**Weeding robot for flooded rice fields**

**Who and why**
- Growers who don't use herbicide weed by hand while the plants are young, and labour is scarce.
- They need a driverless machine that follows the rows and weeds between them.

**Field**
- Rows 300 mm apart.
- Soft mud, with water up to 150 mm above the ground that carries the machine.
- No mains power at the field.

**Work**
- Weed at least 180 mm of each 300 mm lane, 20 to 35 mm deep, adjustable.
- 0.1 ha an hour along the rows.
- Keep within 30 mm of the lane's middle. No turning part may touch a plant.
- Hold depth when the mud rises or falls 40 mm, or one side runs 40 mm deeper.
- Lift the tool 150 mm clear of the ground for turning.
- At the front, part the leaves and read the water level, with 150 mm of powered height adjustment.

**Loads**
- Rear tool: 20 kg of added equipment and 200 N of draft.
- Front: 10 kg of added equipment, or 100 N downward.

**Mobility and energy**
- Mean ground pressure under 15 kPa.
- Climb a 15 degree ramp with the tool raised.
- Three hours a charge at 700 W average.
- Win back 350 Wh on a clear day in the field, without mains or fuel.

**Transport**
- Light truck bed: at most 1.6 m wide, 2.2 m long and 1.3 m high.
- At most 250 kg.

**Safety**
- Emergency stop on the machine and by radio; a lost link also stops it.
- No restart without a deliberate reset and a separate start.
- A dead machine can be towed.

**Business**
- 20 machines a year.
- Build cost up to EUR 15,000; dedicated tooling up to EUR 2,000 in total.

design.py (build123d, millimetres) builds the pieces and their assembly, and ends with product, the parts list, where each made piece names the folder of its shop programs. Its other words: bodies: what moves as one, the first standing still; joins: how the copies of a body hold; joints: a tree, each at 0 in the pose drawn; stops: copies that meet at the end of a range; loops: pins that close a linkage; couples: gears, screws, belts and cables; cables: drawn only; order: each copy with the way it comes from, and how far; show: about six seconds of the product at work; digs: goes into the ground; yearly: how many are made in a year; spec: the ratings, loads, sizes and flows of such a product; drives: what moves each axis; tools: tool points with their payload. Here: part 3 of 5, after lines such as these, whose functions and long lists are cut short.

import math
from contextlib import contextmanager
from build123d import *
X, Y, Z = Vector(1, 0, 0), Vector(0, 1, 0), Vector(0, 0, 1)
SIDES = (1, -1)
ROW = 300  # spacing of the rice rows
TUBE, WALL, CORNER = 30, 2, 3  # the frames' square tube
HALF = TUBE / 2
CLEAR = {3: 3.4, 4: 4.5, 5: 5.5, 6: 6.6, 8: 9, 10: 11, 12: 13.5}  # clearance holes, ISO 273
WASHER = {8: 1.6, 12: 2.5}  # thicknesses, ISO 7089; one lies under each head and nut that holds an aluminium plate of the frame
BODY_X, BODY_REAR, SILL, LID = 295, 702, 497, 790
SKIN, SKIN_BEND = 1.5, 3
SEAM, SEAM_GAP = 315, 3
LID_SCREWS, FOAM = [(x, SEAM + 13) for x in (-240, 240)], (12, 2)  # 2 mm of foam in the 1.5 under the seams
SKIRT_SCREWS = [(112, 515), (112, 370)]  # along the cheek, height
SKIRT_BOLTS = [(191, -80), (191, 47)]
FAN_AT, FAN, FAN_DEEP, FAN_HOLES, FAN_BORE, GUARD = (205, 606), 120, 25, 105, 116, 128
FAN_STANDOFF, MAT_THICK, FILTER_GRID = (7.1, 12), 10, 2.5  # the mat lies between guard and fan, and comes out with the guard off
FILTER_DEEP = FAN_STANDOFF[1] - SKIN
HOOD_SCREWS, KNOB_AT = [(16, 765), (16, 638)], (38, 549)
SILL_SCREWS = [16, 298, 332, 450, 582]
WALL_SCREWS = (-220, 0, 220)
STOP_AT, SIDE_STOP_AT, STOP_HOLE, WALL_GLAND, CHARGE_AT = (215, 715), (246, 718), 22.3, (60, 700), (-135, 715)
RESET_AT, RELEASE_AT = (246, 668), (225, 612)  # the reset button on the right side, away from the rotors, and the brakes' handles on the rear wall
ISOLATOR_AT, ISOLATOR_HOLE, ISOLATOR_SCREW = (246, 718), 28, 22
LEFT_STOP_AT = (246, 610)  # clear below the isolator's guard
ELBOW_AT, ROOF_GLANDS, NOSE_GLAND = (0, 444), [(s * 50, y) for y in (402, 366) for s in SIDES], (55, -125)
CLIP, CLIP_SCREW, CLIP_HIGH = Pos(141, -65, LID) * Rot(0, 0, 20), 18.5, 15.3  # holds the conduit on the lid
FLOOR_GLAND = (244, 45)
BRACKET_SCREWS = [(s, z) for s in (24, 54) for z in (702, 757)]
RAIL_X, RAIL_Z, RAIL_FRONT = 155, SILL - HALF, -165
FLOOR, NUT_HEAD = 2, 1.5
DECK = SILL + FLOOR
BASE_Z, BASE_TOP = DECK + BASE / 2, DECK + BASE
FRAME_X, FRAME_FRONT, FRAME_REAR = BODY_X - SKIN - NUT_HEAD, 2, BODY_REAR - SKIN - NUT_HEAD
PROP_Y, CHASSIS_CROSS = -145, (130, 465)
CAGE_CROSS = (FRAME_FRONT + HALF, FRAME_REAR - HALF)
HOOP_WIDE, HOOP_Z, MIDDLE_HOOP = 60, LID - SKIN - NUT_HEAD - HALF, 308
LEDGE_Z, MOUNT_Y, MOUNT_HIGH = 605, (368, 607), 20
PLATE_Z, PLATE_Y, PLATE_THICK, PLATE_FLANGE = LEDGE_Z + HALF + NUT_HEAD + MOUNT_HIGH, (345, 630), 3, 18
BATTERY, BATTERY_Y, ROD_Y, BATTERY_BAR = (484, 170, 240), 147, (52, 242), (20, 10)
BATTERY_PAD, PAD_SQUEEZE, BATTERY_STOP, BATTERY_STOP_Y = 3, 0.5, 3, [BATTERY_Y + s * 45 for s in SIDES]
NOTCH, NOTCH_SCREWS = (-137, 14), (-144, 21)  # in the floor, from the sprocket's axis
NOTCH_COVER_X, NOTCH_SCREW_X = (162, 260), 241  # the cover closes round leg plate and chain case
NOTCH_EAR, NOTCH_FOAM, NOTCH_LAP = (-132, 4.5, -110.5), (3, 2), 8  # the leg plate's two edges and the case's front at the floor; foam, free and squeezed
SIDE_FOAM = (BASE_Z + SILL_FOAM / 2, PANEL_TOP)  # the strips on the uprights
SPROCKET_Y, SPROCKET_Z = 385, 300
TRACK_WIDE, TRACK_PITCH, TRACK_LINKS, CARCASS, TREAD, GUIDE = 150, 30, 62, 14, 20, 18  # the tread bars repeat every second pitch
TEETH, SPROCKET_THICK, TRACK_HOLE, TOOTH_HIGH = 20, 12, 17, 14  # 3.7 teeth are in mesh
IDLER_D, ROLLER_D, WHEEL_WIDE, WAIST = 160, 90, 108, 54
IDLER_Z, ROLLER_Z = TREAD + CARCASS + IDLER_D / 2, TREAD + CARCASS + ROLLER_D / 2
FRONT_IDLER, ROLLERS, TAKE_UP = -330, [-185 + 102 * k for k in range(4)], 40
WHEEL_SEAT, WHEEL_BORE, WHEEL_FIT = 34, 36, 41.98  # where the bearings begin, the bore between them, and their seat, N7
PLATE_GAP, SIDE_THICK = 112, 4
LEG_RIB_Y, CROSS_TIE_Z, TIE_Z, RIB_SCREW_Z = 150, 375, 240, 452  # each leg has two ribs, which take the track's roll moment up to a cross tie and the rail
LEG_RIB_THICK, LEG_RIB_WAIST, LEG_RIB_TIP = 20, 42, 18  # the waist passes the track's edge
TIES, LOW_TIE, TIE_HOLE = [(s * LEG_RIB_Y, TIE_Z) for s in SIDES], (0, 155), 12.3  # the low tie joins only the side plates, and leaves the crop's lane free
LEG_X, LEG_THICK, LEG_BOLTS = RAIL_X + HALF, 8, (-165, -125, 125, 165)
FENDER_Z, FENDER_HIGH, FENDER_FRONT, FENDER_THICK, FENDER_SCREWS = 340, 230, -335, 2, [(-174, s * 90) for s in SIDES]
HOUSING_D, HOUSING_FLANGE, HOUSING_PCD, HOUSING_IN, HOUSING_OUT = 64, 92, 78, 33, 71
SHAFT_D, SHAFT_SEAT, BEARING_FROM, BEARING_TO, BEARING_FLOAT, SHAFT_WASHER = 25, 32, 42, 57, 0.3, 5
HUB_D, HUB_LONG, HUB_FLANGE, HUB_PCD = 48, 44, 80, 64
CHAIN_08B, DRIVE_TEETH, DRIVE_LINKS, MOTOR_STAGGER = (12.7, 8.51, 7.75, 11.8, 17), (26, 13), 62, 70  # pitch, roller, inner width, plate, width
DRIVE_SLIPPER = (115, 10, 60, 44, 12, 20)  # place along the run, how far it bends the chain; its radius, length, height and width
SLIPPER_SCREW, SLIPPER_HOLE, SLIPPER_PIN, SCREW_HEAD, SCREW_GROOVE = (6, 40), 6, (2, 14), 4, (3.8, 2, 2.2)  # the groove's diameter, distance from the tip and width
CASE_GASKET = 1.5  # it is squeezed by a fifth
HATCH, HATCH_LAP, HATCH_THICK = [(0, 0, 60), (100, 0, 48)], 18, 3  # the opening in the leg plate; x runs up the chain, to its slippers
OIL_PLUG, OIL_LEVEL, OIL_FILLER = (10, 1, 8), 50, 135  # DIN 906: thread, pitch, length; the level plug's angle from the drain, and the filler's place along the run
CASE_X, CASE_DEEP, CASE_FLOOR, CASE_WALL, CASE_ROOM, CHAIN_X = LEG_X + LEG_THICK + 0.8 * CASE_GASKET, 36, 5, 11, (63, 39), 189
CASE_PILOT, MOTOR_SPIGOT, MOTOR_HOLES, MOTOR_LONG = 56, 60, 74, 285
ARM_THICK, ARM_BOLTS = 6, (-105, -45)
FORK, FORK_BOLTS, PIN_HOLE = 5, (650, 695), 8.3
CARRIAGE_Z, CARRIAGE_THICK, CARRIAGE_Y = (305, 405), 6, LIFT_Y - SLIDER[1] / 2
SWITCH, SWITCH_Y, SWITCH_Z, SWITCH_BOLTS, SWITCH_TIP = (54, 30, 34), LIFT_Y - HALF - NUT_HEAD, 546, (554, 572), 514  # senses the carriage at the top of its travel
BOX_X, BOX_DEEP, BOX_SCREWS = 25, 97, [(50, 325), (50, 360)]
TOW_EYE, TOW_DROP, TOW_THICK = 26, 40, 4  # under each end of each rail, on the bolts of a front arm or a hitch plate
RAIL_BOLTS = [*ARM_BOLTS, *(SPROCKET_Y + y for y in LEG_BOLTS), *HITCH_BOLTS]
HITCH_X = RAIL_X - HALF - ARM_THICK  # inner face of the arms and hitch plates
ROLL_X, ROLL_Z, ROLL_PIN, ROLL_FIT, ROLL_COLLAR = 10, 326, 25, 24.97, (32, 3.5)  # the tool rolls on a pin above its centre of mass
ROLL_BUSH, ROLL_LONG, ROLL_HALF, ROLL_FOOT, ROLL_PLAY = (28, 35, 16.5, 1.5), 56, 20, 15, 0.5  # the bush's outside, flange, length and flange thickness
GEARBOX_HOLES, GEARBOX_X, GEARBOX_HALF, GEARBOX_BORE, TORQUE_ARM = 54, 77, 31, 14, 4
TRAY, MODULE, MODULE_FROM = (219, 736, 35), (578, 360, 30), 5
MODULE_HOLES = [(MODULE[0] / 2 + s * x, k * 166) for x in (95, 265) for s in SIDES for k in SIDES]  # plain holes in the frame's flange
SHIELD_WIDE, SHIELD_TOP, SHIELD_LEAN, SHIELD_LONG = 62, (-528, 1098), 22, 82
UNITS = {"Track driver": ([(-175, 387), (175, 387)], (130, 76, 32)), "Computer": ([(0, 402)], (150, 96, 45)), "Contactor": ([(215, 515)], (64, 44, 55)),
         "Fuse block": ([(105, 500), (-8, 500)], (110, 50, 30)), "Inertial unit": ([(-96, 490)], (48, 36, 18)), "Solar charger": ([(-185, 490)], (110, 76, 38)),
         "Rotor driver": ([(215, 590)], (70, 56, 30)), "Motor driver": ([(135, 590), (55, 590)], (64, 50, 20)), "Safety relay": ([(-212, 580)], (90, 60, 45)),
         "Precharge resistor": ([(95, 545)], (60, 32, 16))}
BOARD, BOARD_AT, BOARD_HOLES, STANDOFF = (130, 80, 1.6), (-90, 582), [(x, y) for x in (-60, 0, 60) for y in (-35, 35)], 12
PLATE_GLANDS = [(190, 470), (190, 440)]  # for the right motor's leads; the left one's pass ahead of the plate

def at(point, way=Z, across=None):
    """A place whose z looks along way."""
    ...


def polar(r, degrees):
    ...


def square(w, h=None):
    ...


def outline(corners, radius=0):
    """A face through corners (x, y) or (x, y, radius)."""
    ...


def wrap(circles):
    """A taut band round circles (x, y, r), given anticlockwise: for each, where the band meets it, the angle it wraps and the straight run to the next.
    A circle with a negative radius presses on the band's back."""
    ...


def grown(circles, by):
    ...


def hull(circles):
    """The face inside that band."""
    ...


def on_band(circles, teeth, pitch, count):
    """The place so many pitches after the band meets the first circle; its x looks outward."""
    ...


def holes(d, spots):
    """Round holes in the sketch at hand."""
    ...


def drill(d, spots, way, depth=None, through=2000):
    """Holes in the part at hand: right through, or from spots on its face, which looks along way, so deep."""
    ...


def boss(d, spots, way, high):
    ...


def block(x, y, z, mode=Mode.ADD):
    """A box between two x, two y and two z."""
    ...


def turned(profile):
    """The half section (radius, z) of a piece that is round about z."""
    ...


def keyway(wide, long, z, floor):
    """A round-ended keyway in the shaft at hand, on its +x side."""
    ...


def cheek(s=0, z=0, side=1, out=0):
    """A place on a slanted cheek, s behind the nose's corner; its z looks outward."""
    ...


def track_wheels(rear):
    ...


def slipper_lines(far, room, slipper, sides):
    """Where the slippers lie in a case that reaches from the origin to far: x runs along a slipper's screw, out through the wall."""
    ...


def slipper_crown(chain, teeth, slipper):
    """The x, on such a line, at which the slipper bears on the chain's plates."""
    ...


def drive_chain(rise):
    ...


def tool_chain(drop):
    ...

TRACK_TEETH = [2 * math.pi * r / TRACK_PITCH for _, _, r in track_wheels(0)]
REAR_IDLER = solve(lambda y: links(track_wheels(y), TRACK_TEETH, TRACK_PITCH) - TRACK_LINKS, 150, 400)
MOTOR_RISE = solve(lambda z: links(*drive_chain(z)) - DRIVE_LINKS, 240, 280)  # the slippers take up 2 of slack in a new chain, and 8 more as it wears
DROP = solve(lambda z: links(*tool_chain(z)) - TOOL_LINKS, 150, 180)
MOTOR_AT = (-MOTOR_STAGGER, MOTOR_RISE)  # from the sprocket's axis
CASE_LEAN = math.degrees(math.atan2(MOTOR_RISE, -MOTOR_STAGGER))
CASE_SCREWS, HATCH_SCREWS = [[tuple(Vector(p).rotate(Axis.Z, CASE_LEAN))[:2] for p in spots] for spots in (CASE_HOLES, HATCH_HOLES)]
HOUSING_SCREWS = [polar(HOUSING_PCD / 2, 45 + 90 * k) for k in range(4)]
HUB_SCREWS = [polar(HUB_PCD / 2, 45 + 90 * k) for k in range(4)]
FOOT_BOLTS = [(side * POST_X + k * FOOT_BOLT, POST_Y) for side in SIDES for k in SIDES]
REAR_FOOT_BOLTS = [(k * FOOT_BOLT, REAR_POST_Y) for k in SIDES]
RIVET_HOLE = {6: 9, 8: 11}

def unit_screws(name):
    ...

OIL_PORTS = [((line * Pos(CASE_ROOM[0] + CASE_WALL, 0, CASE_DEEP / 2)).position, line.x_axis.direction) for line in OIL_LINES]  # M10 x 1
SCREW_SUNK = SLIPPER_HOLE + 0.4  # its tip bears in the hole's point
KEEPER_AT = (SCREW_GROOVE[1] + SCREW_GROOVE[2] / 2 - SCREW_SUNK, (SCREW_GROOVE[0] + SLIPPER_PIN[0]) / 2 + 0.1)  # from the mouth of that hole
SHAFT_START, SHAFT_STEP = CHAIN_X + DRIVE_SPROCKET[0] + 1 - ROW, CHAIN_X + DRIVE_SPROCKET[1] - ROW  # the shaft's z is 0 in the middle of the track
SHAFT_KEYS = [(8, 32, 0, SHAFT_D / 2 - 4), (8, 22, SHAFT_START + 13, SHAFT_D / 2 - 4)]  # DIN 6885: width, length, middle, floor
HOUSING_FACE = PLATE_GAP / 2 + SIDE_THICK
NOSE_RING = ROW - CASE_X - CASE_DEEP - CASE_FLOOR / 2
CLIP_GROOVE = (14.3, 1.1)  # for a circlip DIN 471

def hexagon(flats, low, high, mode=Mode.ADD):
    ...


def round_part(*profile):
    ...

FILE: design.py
def make_circlip():
    """DIN 471, 15 x 1, as it sits in its groove."""
    r, lug, gap = CLIP_GROOVE[0] / 2, 3.6, 3.3
    with BuildPart() as clip:
        with BuildSketch():
            with Locations((0, 0.44)):
                Circle(r + 1.76)
            with Locations((0, -0.6 * r)):
                Rectangle(gap + 6.8, r + lug, align=(Align.CENTER, Align.MAX))
            Circle(r + lug, mode=Mode.INTERSECT)
            Rectangle(gap, 2 * r, align=(Align.CENTER, Align.MAX), mode=Mode.SUBTRACT)
            holes(2 * r, [(0, 0)])
            holes(1.7, [(s * 3.35, -8.4) for s in SIDES])
        extrude(amount=1)
    return clip.part


def make_grease_nipple():
    """DIN 71412 A, M6"""
    with BuildPart() as nipple:
        revolve(turned([(0, -5.5), (3, -5.5), (3, 3), (2.45, 4.4), (2.45, 5.8), (3.25, 6.8), (3.25, 7.9), (1.6, 10.5), (0, 10.5)]), Axis.Z)
        hexagon(7, 0, 3)
    return nipple.part


def make_oil_plug():
    """DIN 906, M10 x 1"""
    d, _, long = OIL_PLUG
    with BuildPart() as plug:
        boss(d, [(0, 0, 0)], -Z, long)
        hexagon(d / 2, -long / 2, 0, Mode.SUBTRACT)
    return plug.part


def make_roll_bush():
    outside, flange, long, thick = ROLL_BUSH
    r = ROLL_PIN / 2 + 0.03
    return round_part((r, thick - long), (outside / 2, thick - long), (outside / 2, 0), (flange / 2, 0), (flange / 2, thick), (r, thick))


def make_gland():
    with BuildPart() as gland:
        revolve(turned([(0, -12), (8, -12), (8, 0), (8, 6), (10.5, 6), (10.5, 18), (7.5, 24), (0, 24)]), Axis.Z)
        hexagon(19, 0, 4)
        Hole(5.25)
    return gland.part


def make_star_knob():
    with BuildPart() as knob:
        boss(6, [(0, 0, 0)], -Z, 10)
        boss(18, [(0, 0, 0)], Z, 12)
        boss(40, [(0, 0, 12)], Z, 12)
        drill(12, [polar(22, 60 * k) for k in range(6)], Z)
    return knob.part


def make_conduit_clip():
    with BuildPart() as clip:
        block((0, 26), (-7.5, 7.5), (0, CLIP_LEGS))
        boss(2 * CLIP_HIGH, [(0, -8.7, CLIP_HIGH)], Y, 17.4)
        drill(25, [(0, 0, CLIP_HIGH)], Y)
        drill(6.4, [(CLIP_SCREW, 0, CLIP_LEGS)], Z, CLIP_LEGS)
    return clip.part


CLIP_LEGS = 2.2


def foam_strip(long):
    with BuildPart() as strip:
        block((-long / 2, long / 2), (-FOAM[0] / 2, FOAM[0] / 2), (0, FOAM[1]))
    return strip.part


def make_rubber_mount():
    return round_part((0, -15), (3, -15), (3, 0), (10, 0), (10, MOUNT_HIGH), (3, MOUNT_HIGH), (3, MOUNT_HIGH + 12), (0, MOUNT_HIGH + 12))


# Chains and tracks
def seat_angle(path, k):
    """The angle at which a roller of the chain sits on the path's circle k."""
    circles, teeth, pitch = path
    before = sum(n * turn / 360 + run / pitch for n, (_, turn, run) in zip(teeth[:k], wrap(circles)))
    return (wrap(circles)[k][0] - before * 360 / teeth[k]) % (360 / teeth[k])


DRIVE_CHAIN, TOOL_CHAIN = drive_chain(MOTOR_RISE), tool_chain(DROP)
BIG_PHASE, SMALL_PHASE, ROTOR_PHASE = seat_angle(DRIVE_CHAIN, 0), seat_angle(DRIVE_CHAIN, 2), seat_angle(TOOL_CHAIN, 2)


def roller_chain(chain, path, count):
    _, roller, inner, high, wide = chain
    with BuildPart() as loop:
        with BuildSketch(Plane.XY.offset(inner / 2), Plane.XY.offset(-wide / 2 + 1)):
            add(hull(grown(path[0], high / 2 - 0.5)))
            add(hull(grown(path[0], 0.5 - high / 2)), mode=Mode.SUBTRACT)
        extrude(amount=(wide - inner) / 2 - 1)
        pins = [on_band(*path, k).position for k in range(count)]
        with Locations(*pins):
            Cylinder(roller / 2, inner)
            Cylinder(roller / 4, wide)
    return loop.part


def chain_sprocket(chain, teeth, bore, key, hub, ends, phase=0, set_screw=None, land=None):
    """A stock sprocket with its hub on one side, bought with its bore and keyway; a roller's seat lies at the angle phase."""
    pitch, roller, inner, _, _ = chain
    r, seat = pitch / 2 / math.sin(math.pi / teeth), roller / 2 + 0.1
    with BuildPart() as sprocket:
        with BuildSketch():
            Circle(r + 0.2 * pitch)
            with PolarLocations(r, teeth, start_angle=phase):
                add(outline([(-seat / math.sin(math.radians(25)), 0, seat), (0.4 * pitch, -seat * 1.1 - 0.187 * pitch), (0.4 * pitch, seat * 1.1 + 0.187 * pitch)]), mode=Mode.SUBTRACT)
        extrude(amount=0.46 * inner, both=True)
        boss(hub, [(0, 0, ends[0])], Z, ends[1] - ends[0])
        if land:
            with BuildSketch(Plane.XY.offset(ends[1])):
                Circle(hub / 2)
                Circle(land[0] / 2, mode=Mode.SUBTRACT)
            extrude(amount=-land[1], mode=Mode.SUBTRACT)
        Hole(bore / 2)
        block((0, bore / 2 + key[1]), (-key[0] / 2, key[0] / 2), (-50, 50), Mode.SUBTRACT)
        if set_screw:
            drill(6, [(0, hub / 2, set_screw)], Y, hub / 2)
    return sprocket.part


def make_track():
    """Rubber on steel cord, with staggered tread bars, two rows of guide lugs and sprocket holes between them."""
    wheels, skin = track_wheels(REAR_IDLER), CARCASS / 2
    top = (90 - wrap(wheels)[0][0]) % 360 * TEETH / 360

    def lugs(phase, shape, start, end, every=2, mode=Mode.ADD):
        row = [on_band(wheels, TRACK_TEETH, TRACK_PITCH, top + phase + k) for k in range(0, TRACK_LINKS, every)]
        extrude([Pos(0, 0, start) * place * shape for place in row], amount=end - start, dir=Z, mode=mode)

    tread = outline([(skin - 3, -15), (skin + TREAD, -8, 2), (skin + TREAD, 8, 2), (skin - 3, 15)])
    guide = outline([(3 - skin, -13), (-skin - GUIDE, -5), (-skin - GUIDE, 5), (3 - skin, 13)])
    with BuildPart() as track:
        with BuildSketch():
            add(hull(grown(wheels, skin)))
            add(hull(grown(wheels, -skin)), mode=Mode.SUBTRACT)
        extrude(amount=TRACK_WIDE / 2, both=True)
        lugs(0.5, tread, 10, TRACK_WIDE / 2 - 1)
        lugs(1.5, tread, 1 - TRACK_WIDE / 2, -10)
        lugs(1, guide, 9, WAIST / 2 - 3)
        lugs(1, guide, 3 - WAIST / 2, -9)
        lugs(0, outline([(x, s * TRACK_HOLE / 2) for x, s in ((-12, -1), (12, -1), (12, 1), (-12, 1))]), -8, 8, 1, Mode.SUBTRACT)
    return track.part


MOTOR_KEY = (6, 25, 29.5, 10 - 3.5)

BRAKE_LEVER, BRAKE_ANCHOR, BRAKE_CABLE = -234, -170, 54  # along the motor, and the cable's height over its axis


def make_track_motor():
    """Flange, planetary gearbox, brushless motor, spring brake and encoder, from the flange's face backward."""
    with BuildPart() as motor:
        revolve(turned([(10.1, 4), (MOTOR_SPIGOT / 2, 4), (MOTOR_SPIGOT / 2, 0), (40, 0), (40, -100), (37, -100), (37, -104), (40, -104), (40, -215), (37, -215), (37, -260), (30, -260), (30, -MOTOR_LONG), (0, -MOTOR_LONG), (0, -30), (10.1, -30)]), Axis.Z)
        with BuildSketch(Plane.XY.offset(-10)):
            RectangleRounded(90, 90, 8)
            holes(CLEAR[6], square(MOTOR_HOLES))
            holes(40, [(0, 0)])
        extrude(amount=10)
        boss(16, [(s * 13, 0, -MOTOR_LONG) for s in SIDES], -Z, 10)  # sockets: power, and brake with encoder
        for z in (BRAKE_LEVER, BRAKE_ANCHOR):
            block((-7, 7), (30, BRAKE_CABLE + 7), (z - 5, z))
        drill(5.5, [(0, BRAKE_CABLE, BRAKE_ANCHOR)], Z, 5)
    return motor.part


def make_track_motor_shaft():
    with BuildPart() as shaft:
        boss(20, [(0, 0, -30)], Z, 74)
        keyway(*MOTOR_KEY)
    return shaft.part


def make_tool_motor():
    """A worm gearbox with a hollow shaft along x, and its motor upright."""
    with BuildPart() as motor:
        block((-GEARBOX_HALF, GEARBOX_HALF), (-53, 40), (-40, 44))
        fillet(motor.edges().filter_by(Axis.X), 8)
        with BuildSketch(Plane((0, -30, 0), X, -Y)):
            add(outline([(0, 40), (22, 40), (22, 60), (28, 60), (28, 75), (36, 75), (36, 233, 8), (0, 233)]))
        revolve(axis=Axis((0, -30, 0), Z))
        boss(14, [(0, -30, 233)], Z, 8)  # socket
        drill(25.2, [(0, 0, 0)], X)
        drill(6, [(GEARBOX_HALF, y, z) for y, z in square(GEARBOX_HOLES)], X, 14)
    return motor.part


def make_tool_motor_hub():
    with BuildPart() as hub:
        boss(25, [(0, 0, 1 - GEARBOX_HALF)], Z, 2 * GEARBOX_HALF + 10)
        drill(5, [(0, 12.5, GEARBOX_HALF + 6)], Y, 12.5)
        Hole(GEARBOX_BORE / 2)
        block((0, GEARBOX_BORE / 2 + 2.3), (-2.5, 2.5), (-50, 50), Mode.SUBTRACT)
    return hub.part


GEARS = (24, 60)  # an actuator's gear case, from its eye
EYE, ACTUATOR_SOCKET = TUBE - 1, (-29, 19, sum(GEARS) / 2)


def actuator_case(shut, stroke):
    """From the rear pin, which lies along x; the rod runs along z and the motor lies at +y."""
    with BuildPart() as case:
        with BuildSketch(Plane.XY.offset(GEARS[0])):
            with Locations((0, 19)):
                SlotCenterToCenter(38, 42, rotation=90)
        extrude(amount=GEARS[1] - GEARS[0])
        fillet(case.edges().group_by(Axis.Z)[0], 4)
        boss(37, [(0, 38, GEARS[1])], Z, 80)
        boss(36, [(0, 0, GEARS[1])], Z, 98)
        boss(29, [(0, 0, GEARS[1])], Z, shut - 17 - GEARS[1])
        boss(10, [ACTUATOR_SOCKET], X, 10)
        drill(20.2, [(0, 0, shut)], Z, shut - GEARS[1])
        drill(24, [(0, 0, GEARS[1] + 20 + stroke)], Z, stroke + 20)  # the nut's way, between its limit switches
    return case.part


def make_actuator_eye():
    with BuildPart() as eye:
        extrude(Plane.YZ * outline([(-12, GEARS[0]), (-12, -12, 11.9), (12, -12, 11.9), (12, GEARS[0])]), amount=EYE / 2, both=True)
        drill(8.1, [(0, 0, 0)], X)
    return eye.part


def actuator_rod(shut):
    with BuildPart() as rod:
        boss(20, [(0, 0, GEARS[1])], Z, shut - GEARS[1])
        boss(23.8, [(0, 0, GEARS[1])], Z, 20)
        boss(22, [(-EYE / 2, 0, shut)], X, EYE)
        hexagon(24, shut - 16.5, shut - 11)  # locks the eye
        drill(8.1, [(0, 0, shut)], X)
    return rod.part


def make_fan():
    with BuildPart() as fan:
        with BuildSketch(Plane.XY, Plane.XY.offset(FAN_DEEP - 4)):
            RectangleRounded(FAN, FAN, 6)
        extrude(amount=4)
        boss(FAN - 0.4, [(0, 0, 0)], Z, FAN_DEEP)
        boss(10, square(FAN_HOLES), Z, FAN_DEEP)
        Hole(FAN_BORE / 2)
        boss(42, [(0, 0, FAN_DEEP - 3)], Z, 3)
        block((-59, 59), (-2, 2), (FAN_DEEP - 3, FAN_DEEP))
        block((-2, 2), (-59, 59), (FAN_DEEP - 3, FAN_DEEP))
        drill(CLEAR[4], square(FAN_HOLES), Z)
    return fan.part


def make_fan_rotor():
    with BuildPart() as rotor:
        boss(42, [(0, 0, 1)], Z, FAN_DEEP - 4)
        with PolarLocations(0, 7), Locations(Location((37, 0, 11), (32, 0, 0))):
            Box(36, 30, 1.2)
    return rotor.part


def make_filter_frame():
    """Stands between nose and fan: a well for the mat, with a grid at its bottom."""
    with BuildPart() as piece:
        with BuildSketch():
            RectangleRounded(FAN, FAN, 6)
            holes(FAN_STANDOFF[0] + 0.3, square(FAN_HOLES))
            holes(FAN_BORE, [(0, 0)])
        extrude(amount=FILTER_DEEP)
        for offset in (-36, -12, 12, 36):
            block((offset - 1, offset + 1), (-FAN / 2, FAN / 2), (FILTER_DEEP - FILTER_GRID, FILTER_DEEP))
            block((-FAN / 2, FAN / 2), (offset - 1, offset + 1), (FILTER_DEEP - FILTER_GRID, FILTER_DEEP))
    return piece.part


def make_fan_filter():
    """An open-cell mat, which keeps spray and chaff out."""
    with BuildPart() as mat:
        boss(FAN_BORE - 0.5, [(0, 0, 0)], Z, MAT_THICK)
    return mat.part


def make_fan_guard():
    with BuildPart() as guard:
        with Locations((0, 0, 2.6)):
            for k in range(6):
                Torus(GUARD / 2 - 1 - 8 * k, 1)
        with BuildSketch():
            for angle in (45, -45):
                Rectangle(FAN_HOLES * math.sqrt(2), 2.4, rotation=angle)
            with Locations(*square(FAN_HOLES)):
                Circle(4.5)
            Circle(19)
            holes(CLEAR[4], square(FAN_HOLES))
        extrude(amount=2)
    return guard.part


# Electrics
def make_battery():
    long, wide, high = BATTERY
    with BuildPart() as battery:
        block((-long / 2, long / 2), (-wide / 2, wide / 2), (0, high))
        fillet(battery.edges().filter_by(Axis.Z), 8)
        boss(20, [(s * 205, -45, high) for s in SIDES], Z, 6)
        drill(8, [(s * 205, -45, high + 6) for s in SIDES], Z, 18)
        for s in SIDES:
            block((s * long / 2, s * (long / 2 - 15)), (-45, 45), (high - 60, high - 35), Mode.SUBTRACT)  # grips
    return battery.part


def make_terminal_fuse():
    """Bolts onto the battery's plus terminal; one way for the machine, one for the charger."""
    with BuildPart() as fuse:
        block((-11, 11), (-11, 45), (0, 3))
        block((-11, 11), (20, 45), (3, 24))
        drill(CLEAR[8], [(0, 0, 0)], Z)
    return fuse.part


def electronic_unit(name, fins=0):
    """A case with two tapped holes under it and a row of keyed sockets on top."""
    long, wide, high = UNITS[name][1]
    with BuildPart() as unit:
        block((-long / 2, long / 2), (-wide / 2, wide / 2), (0, high))
        fillet(unit.edges().filter_by(Axis.Z), 3)
        for k in range(fins):
            block((-long / 2, long / 2), (wide / 2 - 8 - 7 * k, wide / 2 - 4 - 7 * k), (high - 6, high), Mode.SUBTRACT)
        block((6 - long / 2, long / 2 - 6), (-16, -2), (high, high + 8))
        drill(4, [(s * (long / 2 - 10), 0, 0) for s in SIDES], -Z, 9)
    return unit.part


def make_isolator():
    with BuildPart() as isolator:
        revolve(turned([(0, -24), (13.5, -24), (13.5, 0), (29, 0), (29, 22), (26, 22), (26, 26), (31, 26), (31, 54, 20), (9, 56), (9, 64, 3), (0, 64)]), Axis.Z)
        drill(5, [(0, s * ISOLATOR_SCREW, 0) for s in SIDES], -Z, 12)
    return isolator.part


def make_stop_button():
    with BuildPart() as button:
        revolve(turned([(0, -40), (10, -40), (10, -14), (11, -14), (11, 0), (14.75, 0), (14.75, 11), (8, 11), (8, 20), (20, 20), (20, 39, 10), (0, 39)]), Axis.Z)
    return button.part


def make_reset_button():
    return round_part((0, -40), (10, -40), (10, -14), (11, -14), (11, 0), (14.75, 0), (14.75, 11, 2), (0, 11))


def make_release_handle():
    """Pulled and turned, it holds a track's brake off."""
    with BuildPart() as handle:
        revolve(turned([(0, -30), (5, -30), (5, -14), (8, -14), (8, 0), (11, 0), (11, 5), (4, 5), (4, 26), (0, 26)]), Axis.Z)
        boss(13, [(-28, 0, 28)], X, 56)
    return handle.part


def make_charge_socket():
    return round_part((0, -26), (9, -26), (9, -14), (11, -14), (11, 0), (14, 0), (14, 3), (12.5, 3), (12.5, 16, 2), (0, 16))


def make_conduit_elbow():
    """Its lever locks the conduit's plug; the conduit leaves toward -y."""
    with BuildPart() as elbow:
        revolve(turned([(0, -14), (12.5, -14), (12.5, 0), (20, 0), (20, 66, 8), (7, 66), (7, 78), (0, 78)]), Axis.Z)
        boss(32, [(0, 0, 30)], -Y, 36)
        extrude(Plane.XZ * outline([(4, 66), (6, 76), (-20, 88), (-38, 106), (-52, 96), (-28, 76)], 3), amount=7, both=True)
    return elbow.part


def make_rod_antenna():
    return round_part((0, -26), (8, -26), (8, 0), (14, 0), (14, 48), (10.5, 62), (10.5, 284), (12.5, 284), (12.5, 304, 3), (0, 304))


def make_satellite_antenna():
    with BuildPart() as puck:
        revolve(turned([(0, 0), (24, 0), (24, 46, 4), (0, 46)]), Axis.Z)
        drill(4, [(s * 15, 0, 0) for s in SIDES], -Z, 9)
    return puck.part


def make_radio():
    with BuildPart() as radio:
        block((-24, 24), (-14, 58), (0, 38))
        fillet(radio.edges().filter_by(Axis.Z), 4)
        boss(14, [(0, 46, 38)], Z, 14)
        drill(6, [(0, 46, 52)], Z, 8)
        drill(4, [(s * 15, 0, 0) for s in SIDES], -Z, 9)
    return radio.part


def make_range_finder():
    """Hangs under the shield's roof, and scans through the window in its lower end."""
    with BuildPart() as finder:
        block((-29, 29), (2.5, 42), (-SHIELD_LONG + 6, 0))
        fillet(finder.edges().filter_by(Axis.X).group_by(Axis.Z)[-1], 5)
        with Locations(at((0, 8, -SHIELD_LONG + 18), Y)):
            Cylinder(24, 28, align=(Align.CENTER, Align.CENTER, Align.MIN))
        drill(4, [(s * 18, 16, 0) for s in SIDES], Z, 10)
    return finder.part


def make_top_switch():
    """A block that bolts to a guide, and the sensor that hangs from it; x from the guide's middle, y from the block's back, z from the floor."""
    wide, deep, high = SWITCH
    with BuildPart() as switch:
        block((-HALF, wide - HALF), (-deep, 0), (SWITCH_Z, SWITCH_Z + high))
        boss(12, [(wide - HALF - 8, -deep + 7, SWITCH_Z)], -Z, SWITCH_Z - SWITCH_TIP)
        drill(CLEAR[6], [(0, 0, z) for z in SWITCH_BOLTS], Y)
    return switch.part


def carriage_box(wide, high, side):
    """A die-cast box with a screwed lid; x runs outward from the machine's middle."""
    front = -BOX_DEEP
    with BuildPart() as box:
        block((side * BOX_X, side * (BOX_X + wide)), (front, 0), (CARRIAGE_Z[0], CARRIAGE_Z[0] + high))
        fillet(box.edges().filter_by(Axis.Y), 5)
        block((side * (BOX_X + 16), side * (BOX_X + wide - 4)), (front + 3, -12), (CARRIAGE_Z[0] + 4, CARRIAGE_Z[0] + high - 4), Mode.SUBTRACT)
        drill(5, [(side * x, 0, z) for x, z in BOX_SCREWS], Y, 10)
        if side > 0:
            drill(6, [(BOX_X + 8, front, z) for z in BOX_LID_SCREWS], -Y, 14)
            boss(18, [(110, -72, CARRIAGE_Z[0])], -Z, 10)  # the water level sensor
            boss(32, [(*CONDUIT_END, CARRIAGE_Z[1])], Z, 14)
    return box.part


BOX_LID_SCREWS, CONDUIT_END = (339, 383), (50, -52)


def make_module_frame():
    """A thin extrusion: a wall, a flange below and a lip on the glass."""
    long, wide, high = MODULE
    with BuildPart() as frame:
        block((0, long), (-wide / 2, wide / 2), (0, high))
        for inset, low, top in ((2, 2, high - 1.5), (12, high - 1.5, high), (24, 0, 2)):
            block((inset, long - inset), (inset - wide / 2, wide / 2 - inset), (low, top), Mode.SUBTRACT)
        drill(RIVET_HOLE[6], MODULE_HOLES, -Z, 2)
    return frame.part


def make_module_cells():
    long, wide, high = MODULE
    with BuildPart() as cells:
        block((3, long - 3), (3 - wide / 2, wide / 2 - 3), (high - 6, high - 1.5))
        with BuildSketch(Plane.XY.offset(high - 1.5)):
            with Locations((long / 2, 0)), GridLocations((long - 28) / 9, (wide - 28) / 4, 9, 4):
                Rectangle((long - 28) / 9 - 3, (wide - 28) / 4 - 3)
        extrude(amount=0.4)
        block((JUNCTION_X - 25, JUNCTION_X + 25), (-35, 35), (0, high - 6))  # junction box
    return cells.part


JUNCTION_X = 250


# Where each copy goes, in the order of assembly. Screws, rods and set screws without a lock nut go in with threadlocker
PLACES, BODIES, JOINS, STEPS, FRAMES = {}, {"frame": []}, [], [[]], [Location()]


def place(piece, places, body="frame"):
    """Names the next copies of a piece."""
    names = []
    for p in places if isinstance(places, list) else [places]:
        PLACES.setdefault(piece, []).append(FRAMES[-1] * p)
        names.append(f"{piece}-{len(PLACES[piece])}")
    BODIES.setdefault(body, []).extend(names)
    return names


def turn(way):
    return tuple(round(v, 5) + 0.0 for v in (FRAMES[-1] * Pos(way)).position - FRAMES[-1].position)


def step(names, way, travel):
    if isinstance(way, str):
        STEPS[-1].append({"put": names, "in_place": way})
    elif isinstance(way, list):
        STEPS[-1].append({"put": names, "path": [turn(move) for move in way]})
    else:
        STEPS[-1].append({"put": names, "from": turn(way), "travel": travel} if way else {"put": names})
    return names


def put(piece, places, way=None, travel=60, body="frame"):
    return step(place(piece, places, body), way, travel)


@contextmanager
def group(name, way=None, travel=100):
    """What is built aside, and then comes in as one."""
    STEPS.append([])
    yield
    steps = STEPS.pop()
    STEPS[-1].append({"group": name, "steps": steps})
    step(["@" + name], way, travel)


@contextmanager
def within(frame):
    FRAMES.append(FRAMES[-1] * frame)
    yield
    FRAMES.pop()


def join(how, these, those):
    JOINS.extend([a, b, how] for a in these for b in those)


def screws(piece, spots, way, body="frame"):
    """Screws whose heads look along way."""
    return put(piece, [at(p, way) for p in spots], way, int(piece.rpartition("x")[2]) + 3, body)


def bolts(piece, spots, way, grip, body="frame"):
    """The same, with lock nuts."""
    screws(piece, spots, way, body)
    put("Lock nut " + piece.split()[-1].partition("x")[0], [at(Vector(p) - way * grip, -way) for p in spots], -way, int(piece.rpartition("x")[2]) - grip + 2, body)


def washers(d, spots, way, travel=10, body="frame"):
    """Returns their outer faces."""
    put(f"Washer M{d}", [at(p, way) for p in spots], way, travel, body)
    return [Vector(p) + way * WASHER[d] for p in spots]


def frame_bolts(long, spots, way, grip, head=True, nut=False):
    """Bolts M8 with lock nuts, and a washer under the head, the nut or both. The tips stand two pitches or more out of the nuts."""
    under = [Vector(p) - way * grip for p in spots]
    screws(f"Hex bolt M8x{long}", washers(8, spots, way) if head else spots, way)
    put("Lock nut M8", [at(p, -way) for p in (washers(8, under, -way, long - grip) if nut else under)], -way, long - grip)


def rail_bolts(s, ys):
    """Through a front arm or a hitch plate, the rail and a tow eye."""
    put("Tow eye", Pos(s * (LEG_X + TOW_THICK / 2) - TOW_THICK / 2, sum(ys) / 2, RAIL_Z), -Z, 80)
    frame_bolts(55, [(s * HITCH_X, y, RAIL_Z) for y in ys], -X * s, ARM_THICK + TUBE + TOW_THICK)


def set_into(host, piece, spots, way, how="crimp", body="frame"):
    names = put(piece, [at(p, way) for p in spots], way, 20, body)
    join(how, host, names)
    return names


def glands(spots, way, wall):
    put("Cable gland", [at(p, way) for p in spots], way, 15)
    put("Thin nut M16", [at(Vector(p) - way * wall, -way) for p in spots], -way, 12)


def bearing(size, where, way, travel, inner_body, outer_body):
    inner, outer = place(f"Bearing {size} inner ring", where, inner_body), place(f"Bearing {size} outer ring", where, outer_body)
    step(inner + outer, way, travel)
    return inner, outer


def tube_nuts(host, piece, ends):
    for p, way in ends:
        join("weld", host, put(piece, at(Vector(p) - way * 8, way), way, 12))


def sleeves(host, piece, spots, way, body="frame"):
    join("weld", host, put(piece, [at(p, way) for p in spots], way, 35, body))


def fit_chassis():
    with group("chassis"):  # MIG welded
        rail = put("Chassis rail", Pos(RAIL_X, 0, RAIL_Z))
        cross = put("Nose cross member", Pos(0, PROP_Y, RAIL_Z), -X) + put("Chassis cross member", [Pos(0, y, RAIL_Z) for y in CHASSIS_CROSS], -X)
        rails = rail + put("Chassis rail", Pos(-RAIL_X, 0, RAIL_Z), -X)
        join("weld", rails, cross)
        for s, host in zip(SIDES, rails):
            sleeves([host], "Frame sleeve", [(s * RAIL_X, y, RAIL_Z) for y in RAIL_BOLTS], X * s)
            sleeves([host], "Frame sleeve", [(s * RAIL_X, y, RAIL_Z) for y in CAGE_CROSS], Z)
        sleeves(cross[:1], "Frame sleeve", [(0, PROP_Y, RAIL_Z)], Z)
    for s, host in zip(SIDES, rails):
        set_into([host], "Rivet nut M6", [(s * RAIL_X, y, SILL) for y in ROD_Y], Z)
    join("clamp", put("Floor", Pos(0, 0, SILL), Z), put("Floor seal", Pos(), -Y, 30))


def fit_wheel(piece, y, z, s, body):
    """The axle's shoulders and sleeves clamp both bearings, which shut the wheel in."""
    with within(at((0, y, z), X)), group(body, Z * s, 130):
        wheel = put(piece, Pos(), body=body)
        put("Wheel axle", Pos(), Z, 120)
        for k in SIDES:
            _, outer = bearing(6004, at((0, 0, k * WHEEL_SEAT), Z * k), Z * k, 30, "frame", body)
            put("Wheel sleeve", at((0, 0, k * PLATE_GAP / 2), -Z * k), Z * k, 15)
            join("press", wheel, outer + put("Wheel seal", at((0, 0, k * WHEEL_WIDE / 2), -Z * k), Z * k, 15, body))
    return wheel[0]


WHEELS = [("Idler", FRONT_IDLER, IDLER_Z), *(("Roller", y, ROLLER_Z) for y in ROLLERS), ("Idler", REAR_IDLER, IDLER_Z)]
DRIVES = {}


def fit_side_plate(name, s, way, body):
    """With its bearing housing, on side s of the track. The shaft's end screw clamps both inner rings, the sleeves and the hub."""
    inner = way.X * s < 0
    with group(name, way, 170):
        plate = put("Side plate", Pos(s * (PLATE_GAP + SIDE_THICK) / 2 - SIDE_THICK / 2, 0, SPROCKET_Z))
        join("weld", plate, put("Tension lug", Pos(s * HOUSING_FACE, REAR_IDLER - 55, IDLER_Z) * Rot(0, 0, 90 - 90 * s), X * s, 20))
        with within(at((0, 0, SPROCKET_Z), X * s)):
            housing = put("Inner housing" if inner else "Bearing housing", Pos(), Z, 40)
            bolts("Socket screw M5x25", [(*p, HOUSING_OUT) for p in HOUSING_SCREWS], Z, HOUSING_OUT - PLATE_GAP / 2)
            bearing(6205, Pos(0, 0, BEARING_FROM), -Z, 30, body, "frame")
            join("press", housing, put("Hub seal", Pos(0, 0, BEARING_FROM - BEARING_FLOAT - 7), -Z, 12))
            if inner:
                put("Nose ring", Pos(0, 0, NOSE_RING), "opened")
    return housing


def fit_wheel_screws(s):
    face = s * HOUSING_FACE
    screws("Hex bolt M10x20", [(face, y, z) for _, y, z in WHEELS[:-1]], X * s)
    put("Axle collar", at((face, REAR_IDLER, IDLER_Z), X * s), X * s, 10)
    screws("Hex bolt M10x35", [(face + s * 16, REAR_IDLER, IDLER_Z)], X * s)
    put("Nut M8", at((face + s * 9, REAR_IDLER - 65, IDLER_Z), -Y, Z), -Y, 10)
    put("Hex bolt M8x80", at((face + s * 9, REAR_IDLER - 15 - 80, IDLER_Z), -Y, Z), -Y, 83)  # tension screw


def fit_slipper(piece, sizes, line, crown, wall, way, body="frame"):
    """Goes in from the case's open side; the nut locks its screw on the wall."""
    back = crown + sizes[4]
    with within(line):
        shoe = put(piece, Pos(crown, 0), way, 40, body)
        put("Nut M6", at((wall, 0, 0), X), X, 10, body)
        put("Slipper screw", at((back - SCREW_SUNK + SLIPPER_SCREW[1], 0, 0), X), X, SLIPPER_SCREW[1], body)
        set_into(shoe, "Slipper pin", [Vector(back + KEEPER_AT[0], KEEPER_AT[1]) + way * SLIPPER_PIN[1] / 2], way, "press", body)


def fit_end_screw(z, way, body):
    put("Shaft washer", at((0, 0, z), way), way, 18, body)
    screws("Hex bolt M8x20", [Z * z + way * SHAFT_WASHER], way, body)


def fit_drive(side, s):
    """Built lying on its leg plate. The right one is the left one turned half round, with its track the same way on."""
    turning, axle = Pos(0, SPROCKET_Y, SPROCKET_Z) * Rot(0, 0, 90 - 90 * s), side + " track"
    shaft_frame, track_frame = turning * at((ROW, 0, 0), X), Pos(s * ROW, SPROCKET_Y, 0)
    ties = [(y, z - SPROCKET_Z) for y, z in TIES]
    with group(side + " drive", X * s, 450):
        with within(turning):
            put("Leg plate", Pos(LEG_X, 0, 0))
            with within(at((LEG_X, *MOTOR_AT), X)):
                motor = step(place("Track motor", Pos()) + place("Track motor shaft", Rot(0, 0, SMALL_PHASE), side + " motor"), -Z, 45)
                screws("Socket screw M6x18", [(*p, -10) for p in square(MOTOR_HOLES)], -Z)
                with within(Rot(0, 0, SMALL_PHASE)):
                    put("Key 6x6x25", Pos(MOTOR_KEY[3], 0, MOTOR_KEY[2]), X, 10, side + " motor")
                    small = put("Motor sprocket", Pos(0, 0, CHAIN_X - LEG_X), Z, 30, side + " motor")
                    screws("Set screw M6x8", [(0, 18, CHAIN_X - LEG_X + 14)], Y, side + " motor")
            put("Case gasket", at((LEG_X + LEG_THICK, 0, 0), X) * Rot(0, 0, CASE_LEAN), X, 40)
        with within(shaft_frame), group(side + " shaft", Z, 40):
            put("Sprocket shaft", Pos(), body=axle)
            put("Key 8x7x22", Pos(SHAFT_KEYS[1][3], 0, SHAFT_KEYS[1][2]), X, 10, axle)
            big = put("Shaft sprocket", Pos(0, 0, CHAIN_X - ROW), -Z, 30, axle)
            fit_end_screw(SHAFT_START - 1, -Z, axle)
        with within(turning):
            chain = put("Drive chain", at((CHAIN_X, 0, 0), X), "threaded")
            with group(side + " chain case", X, 200):
                put("Chain case", at((CASE_X, 0, 0), X) * Rot(0, 0, CASE_LEAN))
                for line in slipper_lines(MOTOR_AT, CASE_ROOM, DRIVE_SLIPPER, SIDES):
                    fit_slipper("Drive slipper", DRIVE_SLIPPER, at((CHAIN_X, 0, 0), X) * line, slipper_crown(CHAIN_08B, DRIVE_TEETH, DRIVE_SLIPPER), CASE_ROOM[0] + CASE_WALL, -Z)
                with within(at((CASE_X, 0, 0), X) * Rot(0, 0, CASE_LEAN)):
                    for mouth, way in OIL_PORTS:
                        put("Oil plug", at(mouth - way * 0.5, way, Z), way, 12)
            screws("Socket screw M5x50", [(CASE_X + CASE_DEEP + CASE_FLOOR, *p) for p in CASE_SCREWS], X)
            hatch = LEG_X - 0.8 * CASE_GASKET - HATCH_THICK
            put("Hatch gasket", at((LEG_X - CASE_GASKET, 0, 0), X) * Rot(0, 0, CASE_LEAN), -X, 15)
            put("Hatch cover", at((hatch, 0, 0), X) * Rot(0, 0, CASE_LEAN), -X, 15)
            screws("Button screw M5x12", [(hatch, *p) for p in HATCH_SCREWS], -X)
            screws("Hex bolt M12x210", washers(12, [(LEG_X, *p) for p in ties], -X), -X)
            put("Leg rib", [at((LEG_X + LEG_THICK, y, -SPROCKET_Z), -Y, X) for y, _ in ties], X, 220)
            screws("Hex bolt M8x25", washers(8, [(LEG_X, y, RIB_SCREW_Z - SPROCKET_Z) for y, _ in ties], -X), -X)
        with within(track_frame):
            fit_side_plate(side + " inner plate", -s, X * s, axle)
        with within(shaft_frame):
            put("Seal sleeve", Pos(0, 0, -BEARING_FROM), Z, 105, axle)
            put("Key 8x7x32", Pos(SHAFT_KEYS[0][3], 0, 0), X, 10, axle)
            with group(side + " sprocket", Z, 90):
                put("Sprocket hub", Pos(), body=axle)
                sprocket = put("Track sprocket", Pos(), Z, 35, axle)
                screws("Socket screw M8x25", [(*p, SPROCKET_THICK / 2) for p in HUB_SCREWS], Z, axle)
            put("Seal sleeve", Pos(0, 0, HUB_LONG / 2), Z, 40, axle)
        with within(turning):
            low = (LOW_TIE[0], LOW_TIE[1] - SPROCKET_Z)
            screws("Hex bolt M12x140", [(ROW - HOUSING_FACE, *low)], -X)
            put("Plate spacer", [at((ROW - PLATE_GAP / 2, *p), X) for p in [*ties, low]], X, 150)
        with within(track_frame):
            wheels = [fit_wheel(piece, y, z, s, f"{side} wheel {k + 1}") for k, (piece, y, z) in enumerate(WHEELS)]
            fit_wheel_screws(-s)
            housing = fit_side_plate(side + " outer plate", s, X * s, axle)
            fit_wheel_screws(s)
        with within(shaft_frame):
            fit_end_screw(BEARING_TO, Z, axle)
            join("press", housing, put("End cap", at((0, 0, HOUSING_OUT - 0.5), -Z), Z, 12))
        with within(turning):
            put("Lock nut M12", [at((ROW + HOUSING_FACE, *p), X) for p in [*ties, low]], X, 25)
        track = put("Track", track_frame * at((0, 0, 0), X), "wound")
    frame_bolts(55, [(s * (LEG_X + LEG_THICK), SPROCKET_Y + y, RAIL_Z) for y in LEG_BOLTS if y < 0], X * s, LEG_THICK + TUBE)
    DRIVES[side] = dict(side=s, motor=motor, small=small[0], big=big[0], chain=chain[0], sprocket=sprocket[0], track=track[0], wheels=wheels)


def fit_cover_frame():
    for k in SIDES:
        put("Cross tie", at((0, SPROCKET_Y + k * LEG_RIB_Y, CROSS_TIE_Z), X), [Y * k * 60, -Z * 260])
    for s in SIDES:
        screws("Hex bolt M8x70", washers(8, [(s * (LEG_X + LEG_THICK + LEG_RIB_WAIST), SPROCKET_Y + k * LEG_RIB_Y, CROSS_TIE_Z) for k in SIDES], X * s), X * s)
        with within(Pos(0, SPROCKET_Y, DECK) * Rot(0, 0, 90 - 90 * s)):
            put("Notch gasket", Pos(), "opened")
            put("Notch cover", Pos(0, 0, NOTCH_FOAM[1]), X, 80)
            bolts("Socket screw M5x16", [(NOTCH_SCREW_X, y, NOTCH_FOAM[1] + FLOOR) for y in NOTCH_SCREWS], Z, NOTCH_FOAM[1] + 2 * FLOOR)
    glands([(s * FLOOR_GLAND[0], FLOOR_GLAND[1], SILL) for s in SIDES], -Z, FLOOR)
    x, z = FRAME_X - HALF, BASE_Z
    with group("cover frame", Z, 320):  # TIG welded, and bedded on the floor in sealant
        front = put("Front cross member", Pos(0, CAGE_CROSS[0], z))
        sills = [put("Sill tube", Pos(s * x, 0, z) * Rot(0, 90 - 90 * s, 0), X * s) for s in SIDES]
        rear = put("Rear cross member", Pos(0, CAGE_CROSS[1], z), Y)
        join("weld", sum(sills, []), front + rear)
        for host, y in zip((front, rear), CAGE_CROSS):
            sleeves(host, "Alloy sleeve", [(s * RAIL_X, y, z) for s in SIDES], Z)
        uprights = [put("Hoop upright", [Pos(s * x, SEAM, 0) * Rot(0, 0, 180), Pos(s * x, CAGE_CROSS[1], 0)], Z) for s in SIDES]
        ledges = [put("Ledge tube", Pos(s * x, 0, LEDGE_Z), X * s) for s in SIDES]
        tops = put("Middle hoop top", Pos(0, MIDDLE_HOOP, HOOP_Z), Z) + put("Rear hoop top", Pos(0, FRAME_REAR - HOOP_WIDE / 2, HOOP_Z), Z)
        for sill, pair, ledge in zip(sills, uprights, ledges):
            join("weld", pair, sill + ledge)
            JOINS.extend([a, b, "weld"] for a, b in zip(pair, tops))
        for s, sill, ledge in zip(SIDES, sills, ledges):
            set_into(sill, "Rivet nut M6", [(s * FRAME_X, y, z) for y in SILL_SCREWS], X * s)
            set_into(sill, "Rivet nut M6", [(s * x, y, BASE_TOP) for y in BATTERY_STOP_Y], Z)
            set_into(ledge, "Rivet nut M6", [(s * x, y, LEDGE_Z + HALF) for y in MOUNT_Y], Z)
        set_into(rear, "Rivet nut M6", [(u, FRAME_REAR, z) for u in WALL_SCREWS], Y)
        set_into(tops[1:], "Rivet nut M6", [(u, FRAME_REAR, HOOP_Z) for u in WALL_SCREWS], Y)
        set_into(tops[:1], "Rivet nut M8", [(*p, HOOP_Z + HALF) for p in FOOT_BOLTS], Z)
        set_into(tops[1:], "Rivet nut M8", [(*p, HOOP_Z + HALF) for p in REAR_FOOT_BOLTS], Z)
        set_into(tops[:1], "Rivet nut M6", [(*p, HOOP_Z + HALF) for p in LID_SCREWS], Z)
        set_into(tops[:1], "Roof strip", [(0, SEAM, HOOP_Z + HALF)], Z, "glue")
        join("glue", rear, put("Rear strip", Pos(0, FRAME_REAR, 0) * Rot(0, 0, 90), Y, 20))
        for s, sill, (middle, last) in zip(SIDES, sills, uprights):
            join("glue", sill, put("Sill strip", Pos(s * (FRAME_X + FOAM[1] / 2) - FOAM[1] / 2, 0, 0), X * s, 20))
            for host, u, y, way in ((middle, FRAME_X, SEAM, X * s), (last, FRAME_X, CAGE_CROSS[1], X * s), (last, x, FRAME_REAR, Y)):
                join("glue", [host], put("Side strip", at((s * u, y, sum(SIDE_FOAM) / 2), way, Z), way, 20))
    screws("Hex bolt M8x65", [(s * RAIL_X, y, RAIL_Z - HALF) for s in SIDES for y in CAGE_CROSS], -Z)
    for y, k in zip(CAGE_CROSS, (-1, 1)):
        put("Lock nut M8", [Pos(s * RAIL_X, y, BASE_TOP) for s in SIDES], [Z * 20, Y * k * 260])
    for s, piece in zip(SIDES, ("Left skirt", "Right skirt")):
        with group(piece.lower(), [-Y * 20, -Z * 100]):
            skirt = put(piece, Pos())
            for along, high in SKIRT_SCREWS:
                with within(cheek(along, high, s, -2 * SKIN)):
                    set_into(skirt, "Clinch nut M6", [(0, 0, 0)], -Z, "press")
        bolts("Socket screw M6x16", [(s * u, y, SILL - SKIN) for u, y in SKIRT_BOLTS], -Z, SKIN + FLOOR)
        put("Fender", Pos(0, SPROCKET_Y, FENDER_Z) * Rot(0, 90 - 90 * s, 0), -X * s, 60)
        screws("Button screw M5x10", [(s * (LEG_X - FENDER_THICK), SPROCKET_Y + y, FENDER_Z + z) for y, z in FENDER_SCREWS], -X * s)


BATTERY_TOP, PLATE_TOP = DECK + BATTERY[2], PLATE_Z + PLATE_THICK

def fit_electrics():
    put("Battery", Pos(0, BATTERY_Y, DECK), Z, 300)
    put("Battery stop", [Pos(0, BATTERY_Y, BASE_TOP + NUT_HEAD) * Rot(0, 0, 90 - 90 * s) for s in SIDES], Z, 260)
    screws("Socket screw M6x20", [(s * (FRAME_X - HALF), y, BASE_TOP + NUT_HEAD + BATTERY_STOP) for s in SIDES for y in BATTERY_STOP_Y], Z)
    bar_z = BATTERY_TOP + BATTERY_PAD - PAD_SQUEEZE
    for s in SIDES:
        with group(f"battery bar {1 + (s < 0)}", Z, 60):
            join("glue", put("Battery bar", Pos(s * RAIL_X, 0, bar_z)), put("Battery pad", Pos(s * RAIL_X, BATTERY_Y, bar_z - BATTERY_PAD), -Z, 10))
    rods = [(s * RAIL_X, y) for s in SIDES for y in ROD_Y]
    screws("Rod M6x280", [(*p, BATTERY_TOP + BATTERY_BAR[1] + 11) for p in rods], Z)
    put("Lock nut M6", [at((*p, bar_z + BATTERY_BAR[1])) for p in rods], Z, 15)
    put("Terminal fuse", Pos(205, BATTERY_Y - 45, BATTERY_TOP + 6), Z)
    for head in ((205, BATTERY_Y - 45, BATTERY_TOP + 9), (-205, BATTERY_Y - 45, BATTERY_TOP + 6)):
        set_into(screws("Hex bolt M8x16", [head], Z), "Terminal boot", [head], Z, "press")
    mounts = [(s * (FRAME_X - HALF), y) for s in SIDES for y in MOUNT_Y]
    put("Rubber mount", [Pos(*p, PLATE_Z - MOUNT_HIGH) for p in mounts], Z, 20)
    with group("electronics", Z, 170):
        plate = put("Electronics plate", Pos(0, 0, PLATE_Z))
        posts = [(BOARD_AT[0] + x, BOARD_AT[1] + y) for x, y in BOARD_HOLES]
        join("press", plate, put("Standoff M3x12", [Pos(*p, PLATE_Z) for p in posts], -Z, 15))
        glands([(*p, PLATE_TOP) for p in PLATE_GLANDS], Z, PLATE_THICK)
        for name, (spots, _) in UNITS.items():
            put(name, [Pos(*p, PLATE_TOP) for p in spots], Z)
            screws("Socket screw M4x10", [(*p, PLATE_Z) for p in unit_screws(name)], -Z)
        put("Control board", Pos(*BOARD_AT, PLATE_Z + STANDOFF), Z)
        screws("Socket screw M3x8", [(*p, PLATE_Z + STANDOFF + BOARD[2]) for p in posts], Z)
    put("Lock nut M6", [Pos(*p, PLATE_TOP) for p in mounts], Z, 12)


def fit_covers():
    put("Nose prop", Pos(0, PROP_Y, 0), Z, 300)
    with group("nose", -Y, 520):
        nose = put("Nose", Pos())
        join("weld", nose, put("Front lid", Pos(), Z))
        glands([(*NOSE_GLAND, LID)], Z, SKIN)
        with within(CLIP):
            put("Conduit clip", Pos(), Z, 20)
            put("Lock nut M6", Pos(CLIP_SCREW, 0, CLIP_LEGS) * Rot(0, 0, 30), X, 20)
            screws("Socket screw M6x12", [(CLIP_SCREW, 0, -SKIN)], -Z)
        for s, bracket in zip(SIDES, ("Left antenna bracket", "Right antenna bracket")):
            set_into(nose, "Clinch nut M6", [(s * FRAME_X, y, z) for y, z in [*HOOD_SCREWS, KNOB_AT]], -X * s, "press")
            with within(cheek(*FAN_AT, s)):
                join("press", nose, put("Standoff M4x12", [at((*p, 0), -Z) for p in square(FAN_HOLES)], Z, 15))
                put("Filter frame", at((0, 0, -SKIN), -Z), -Z, 15)
                fan = at((0, 0, -FAN_STANDOFF[1]), -Z)
                step(place("Fan", fan) + place("Fan rotor", fan), -Z, 30)
                screws("Socket screw M4x30", [(*p, -FAN_STANDOFF[1] - FAN_DEEP) for p in square(FAN_HOLES)], -Z)
                put("Fan filter", Pos(0, 0, FILTER_GRID - FAN_STANDOFF[1]), Z, 15)
                put("Fan guard", Pos(), Z, 10)
                screws("Button screw M4x8", [(*p, 2) for p in square(FAN_HOLES)], Z)
            with within(cheek(0, 0, s)):
                put(bracket, Pos(), Z, 20)
                bolts("Button screw M5x12", [(s * u, z, 2) for u, z in BRACKET_SCREWS], Z, 2 + SKIN)
    for s in SIDES:
        for along, z in SKIRT_SCREWS:
            with within(cheek(along, z, s)):
                screws("Button screw M6x10", [(0, 0, 0)], Z)
    with group("rear wall", Y, 80):
        put("Rear wall", Pos(0, BODY_REAR, 0))
        put("Stop button", at((STOP_AT[0], BODY_REAR, STOP_AT[1]), Y), Y, 45)
        put("Charge socket", at((CHARGE_AT[0], BODY_REAR, CHARGE_AT[1]), Y), Y, 30)
        put("Panel nut", [at((x, BODY_REAR - SKIN, z), -Y) for x, z in (STOP_AT, CHARGE_AT)], -Y, 45)
        glands([(s * WALL_GLAND[0], BODY_REAR, WALL_GLAND[1]) for s in SIDES], Y, SKIN)
        put("Release handle", [at((s * RELEASE_AT[0], BODY_REAR, RELEASE_AT[1]), Y) for s in SIDES], Y, 35)
        put("Thin nut M16", [at((s * RELEASE_AT[0], BODY_REAR - SKIN, RELEASE_AT[1]), -Y) for s in SIDES], -Y, 35)
    screws("Button screw M6x20", [(x, BODY_REAR, z) for x in WALL_SCREWS for z in (BASE_Z, HOOP_Z)], Y)
    put("Shelf post", Pos(0, PROP_Y, LID), Z)
    put("Rod M8x355", at((0, PROP_Y, LID + 20 - 355), -Z), -Z, 358)
    put("Lock nut M8", at((0, PROP_Y, RAIL_Z - HALF), -Z), -Z, 15)
    with group("rear lid", Z):
        put("Rear lid", Pos())
        glands([(*p, LID) for p in ROOF_GLANDS], Z, SKIN)
        put("Conduit elbow", Pos(*ELBOW_AT, LID), Z, 20)
        put("Elbow nut", at((*ELBOW_AT, LID - SKIN), -Z), -Z, 15)
    screws("Button screw M6x20", [(*p, LID) for p in LID_SCREWS], Z)
    right, way_off = Pos(SKIN - 2 * BODY_X, 0, 0), lambda s: [-Z * 9, X * s * 80]
    with group("isolator panel", way_off(1)):
        put("Isolator panel", Pos())
        put("Isolator guard", Pos(), X, 20)
        put("Isolator", at((BODY_X + SKIN, *ISOLATOR_AT), X), X, 60)
        screws("Socket screw M5x12", [(BODY_X - SKIN, ISOLATOR_AT[0], ISOLATOR_AT[1] + s * ISOLATOR_SCREW) for s in SIDES], -X)
        put("Stop button", at((BODY_X, *LEFT_STOP_AT), X), X, 45)
        put("Panel nut", at((BODY_X - SKIN, *LEFT_STOP_AT), -X), -X, 45)
    with group("battery panel", way_off(-1)):
        put("Battery panel", right)
        put("Stop button", at((-BODY_X, *SIDE_STOP_AT), -X), -X, 45)
        put("Reset button", at((-BODY_X, *RESET_AT), -X), -X, 45)
        put("Panel nut", [at((SKIN - BODY_X, *p), X) for p in (SIDE_STOP_AT, RESET_AT)], X, 45)
    for s in SIDES:
        put("Rear panel", Pos() if s > 0 else right, way_off(s))
        screws("Button screw M6x20", [(s * BODY_X, y, BASE_Z) for y in SILL_SCREWS], X * s)
        screws("Button screw M6x10", [(s * BODY_X, y, z) for y, z in HOOD_SCREWS], X * s)
    put("Star knob", at((BODY_X, *KNOB_AT), X), X, 15)
    screws("Button screw M6x10", [(-BODY_X, *KNOB_AT)], -X)


def plate_pair(piece, inner, thick, way=None, body="frame", where=Pos()):
    """Two flat plates, either side of the middle."""
    return [put(piece, where * Pos(inner if s > 0 else -inner - thick, 0, 0), way or X * s, 60, body)[0] for s in SIDES]


def fit_actuator(name, eye, pin, shut, motor_side, way, eye_body, pin_body):
    """Hangs between two forks on shoulder screws."""
    line = Vector(0, *pin) - Vector(0, *eye)
    frame, case, rod = at((0, *eye), line, X * -motor_side), name.lower() + " actuator", name.lower() + " lift"
    step(place(f"{name} actuator", frame, case) + place(f"{name} actuator eye", frame, case) + place(f"{name} actuator rod", frame * Pos(0, 0, line.length - shut), rod), way, 150)
    for p, body in ((eye, eye_body), (pin, pin_body)):
        put("Actuator pin", at((-HALF - FORK, *p), X), X, 55, body)
        put("Washer M6", at((-HALF - FORK, *p), -X), -X, 13, body)
        put("Lock nut M6", at((-HALF - FORK - 1.6, *p), -X), -X, 13, body)


ROLLER_AXES = []
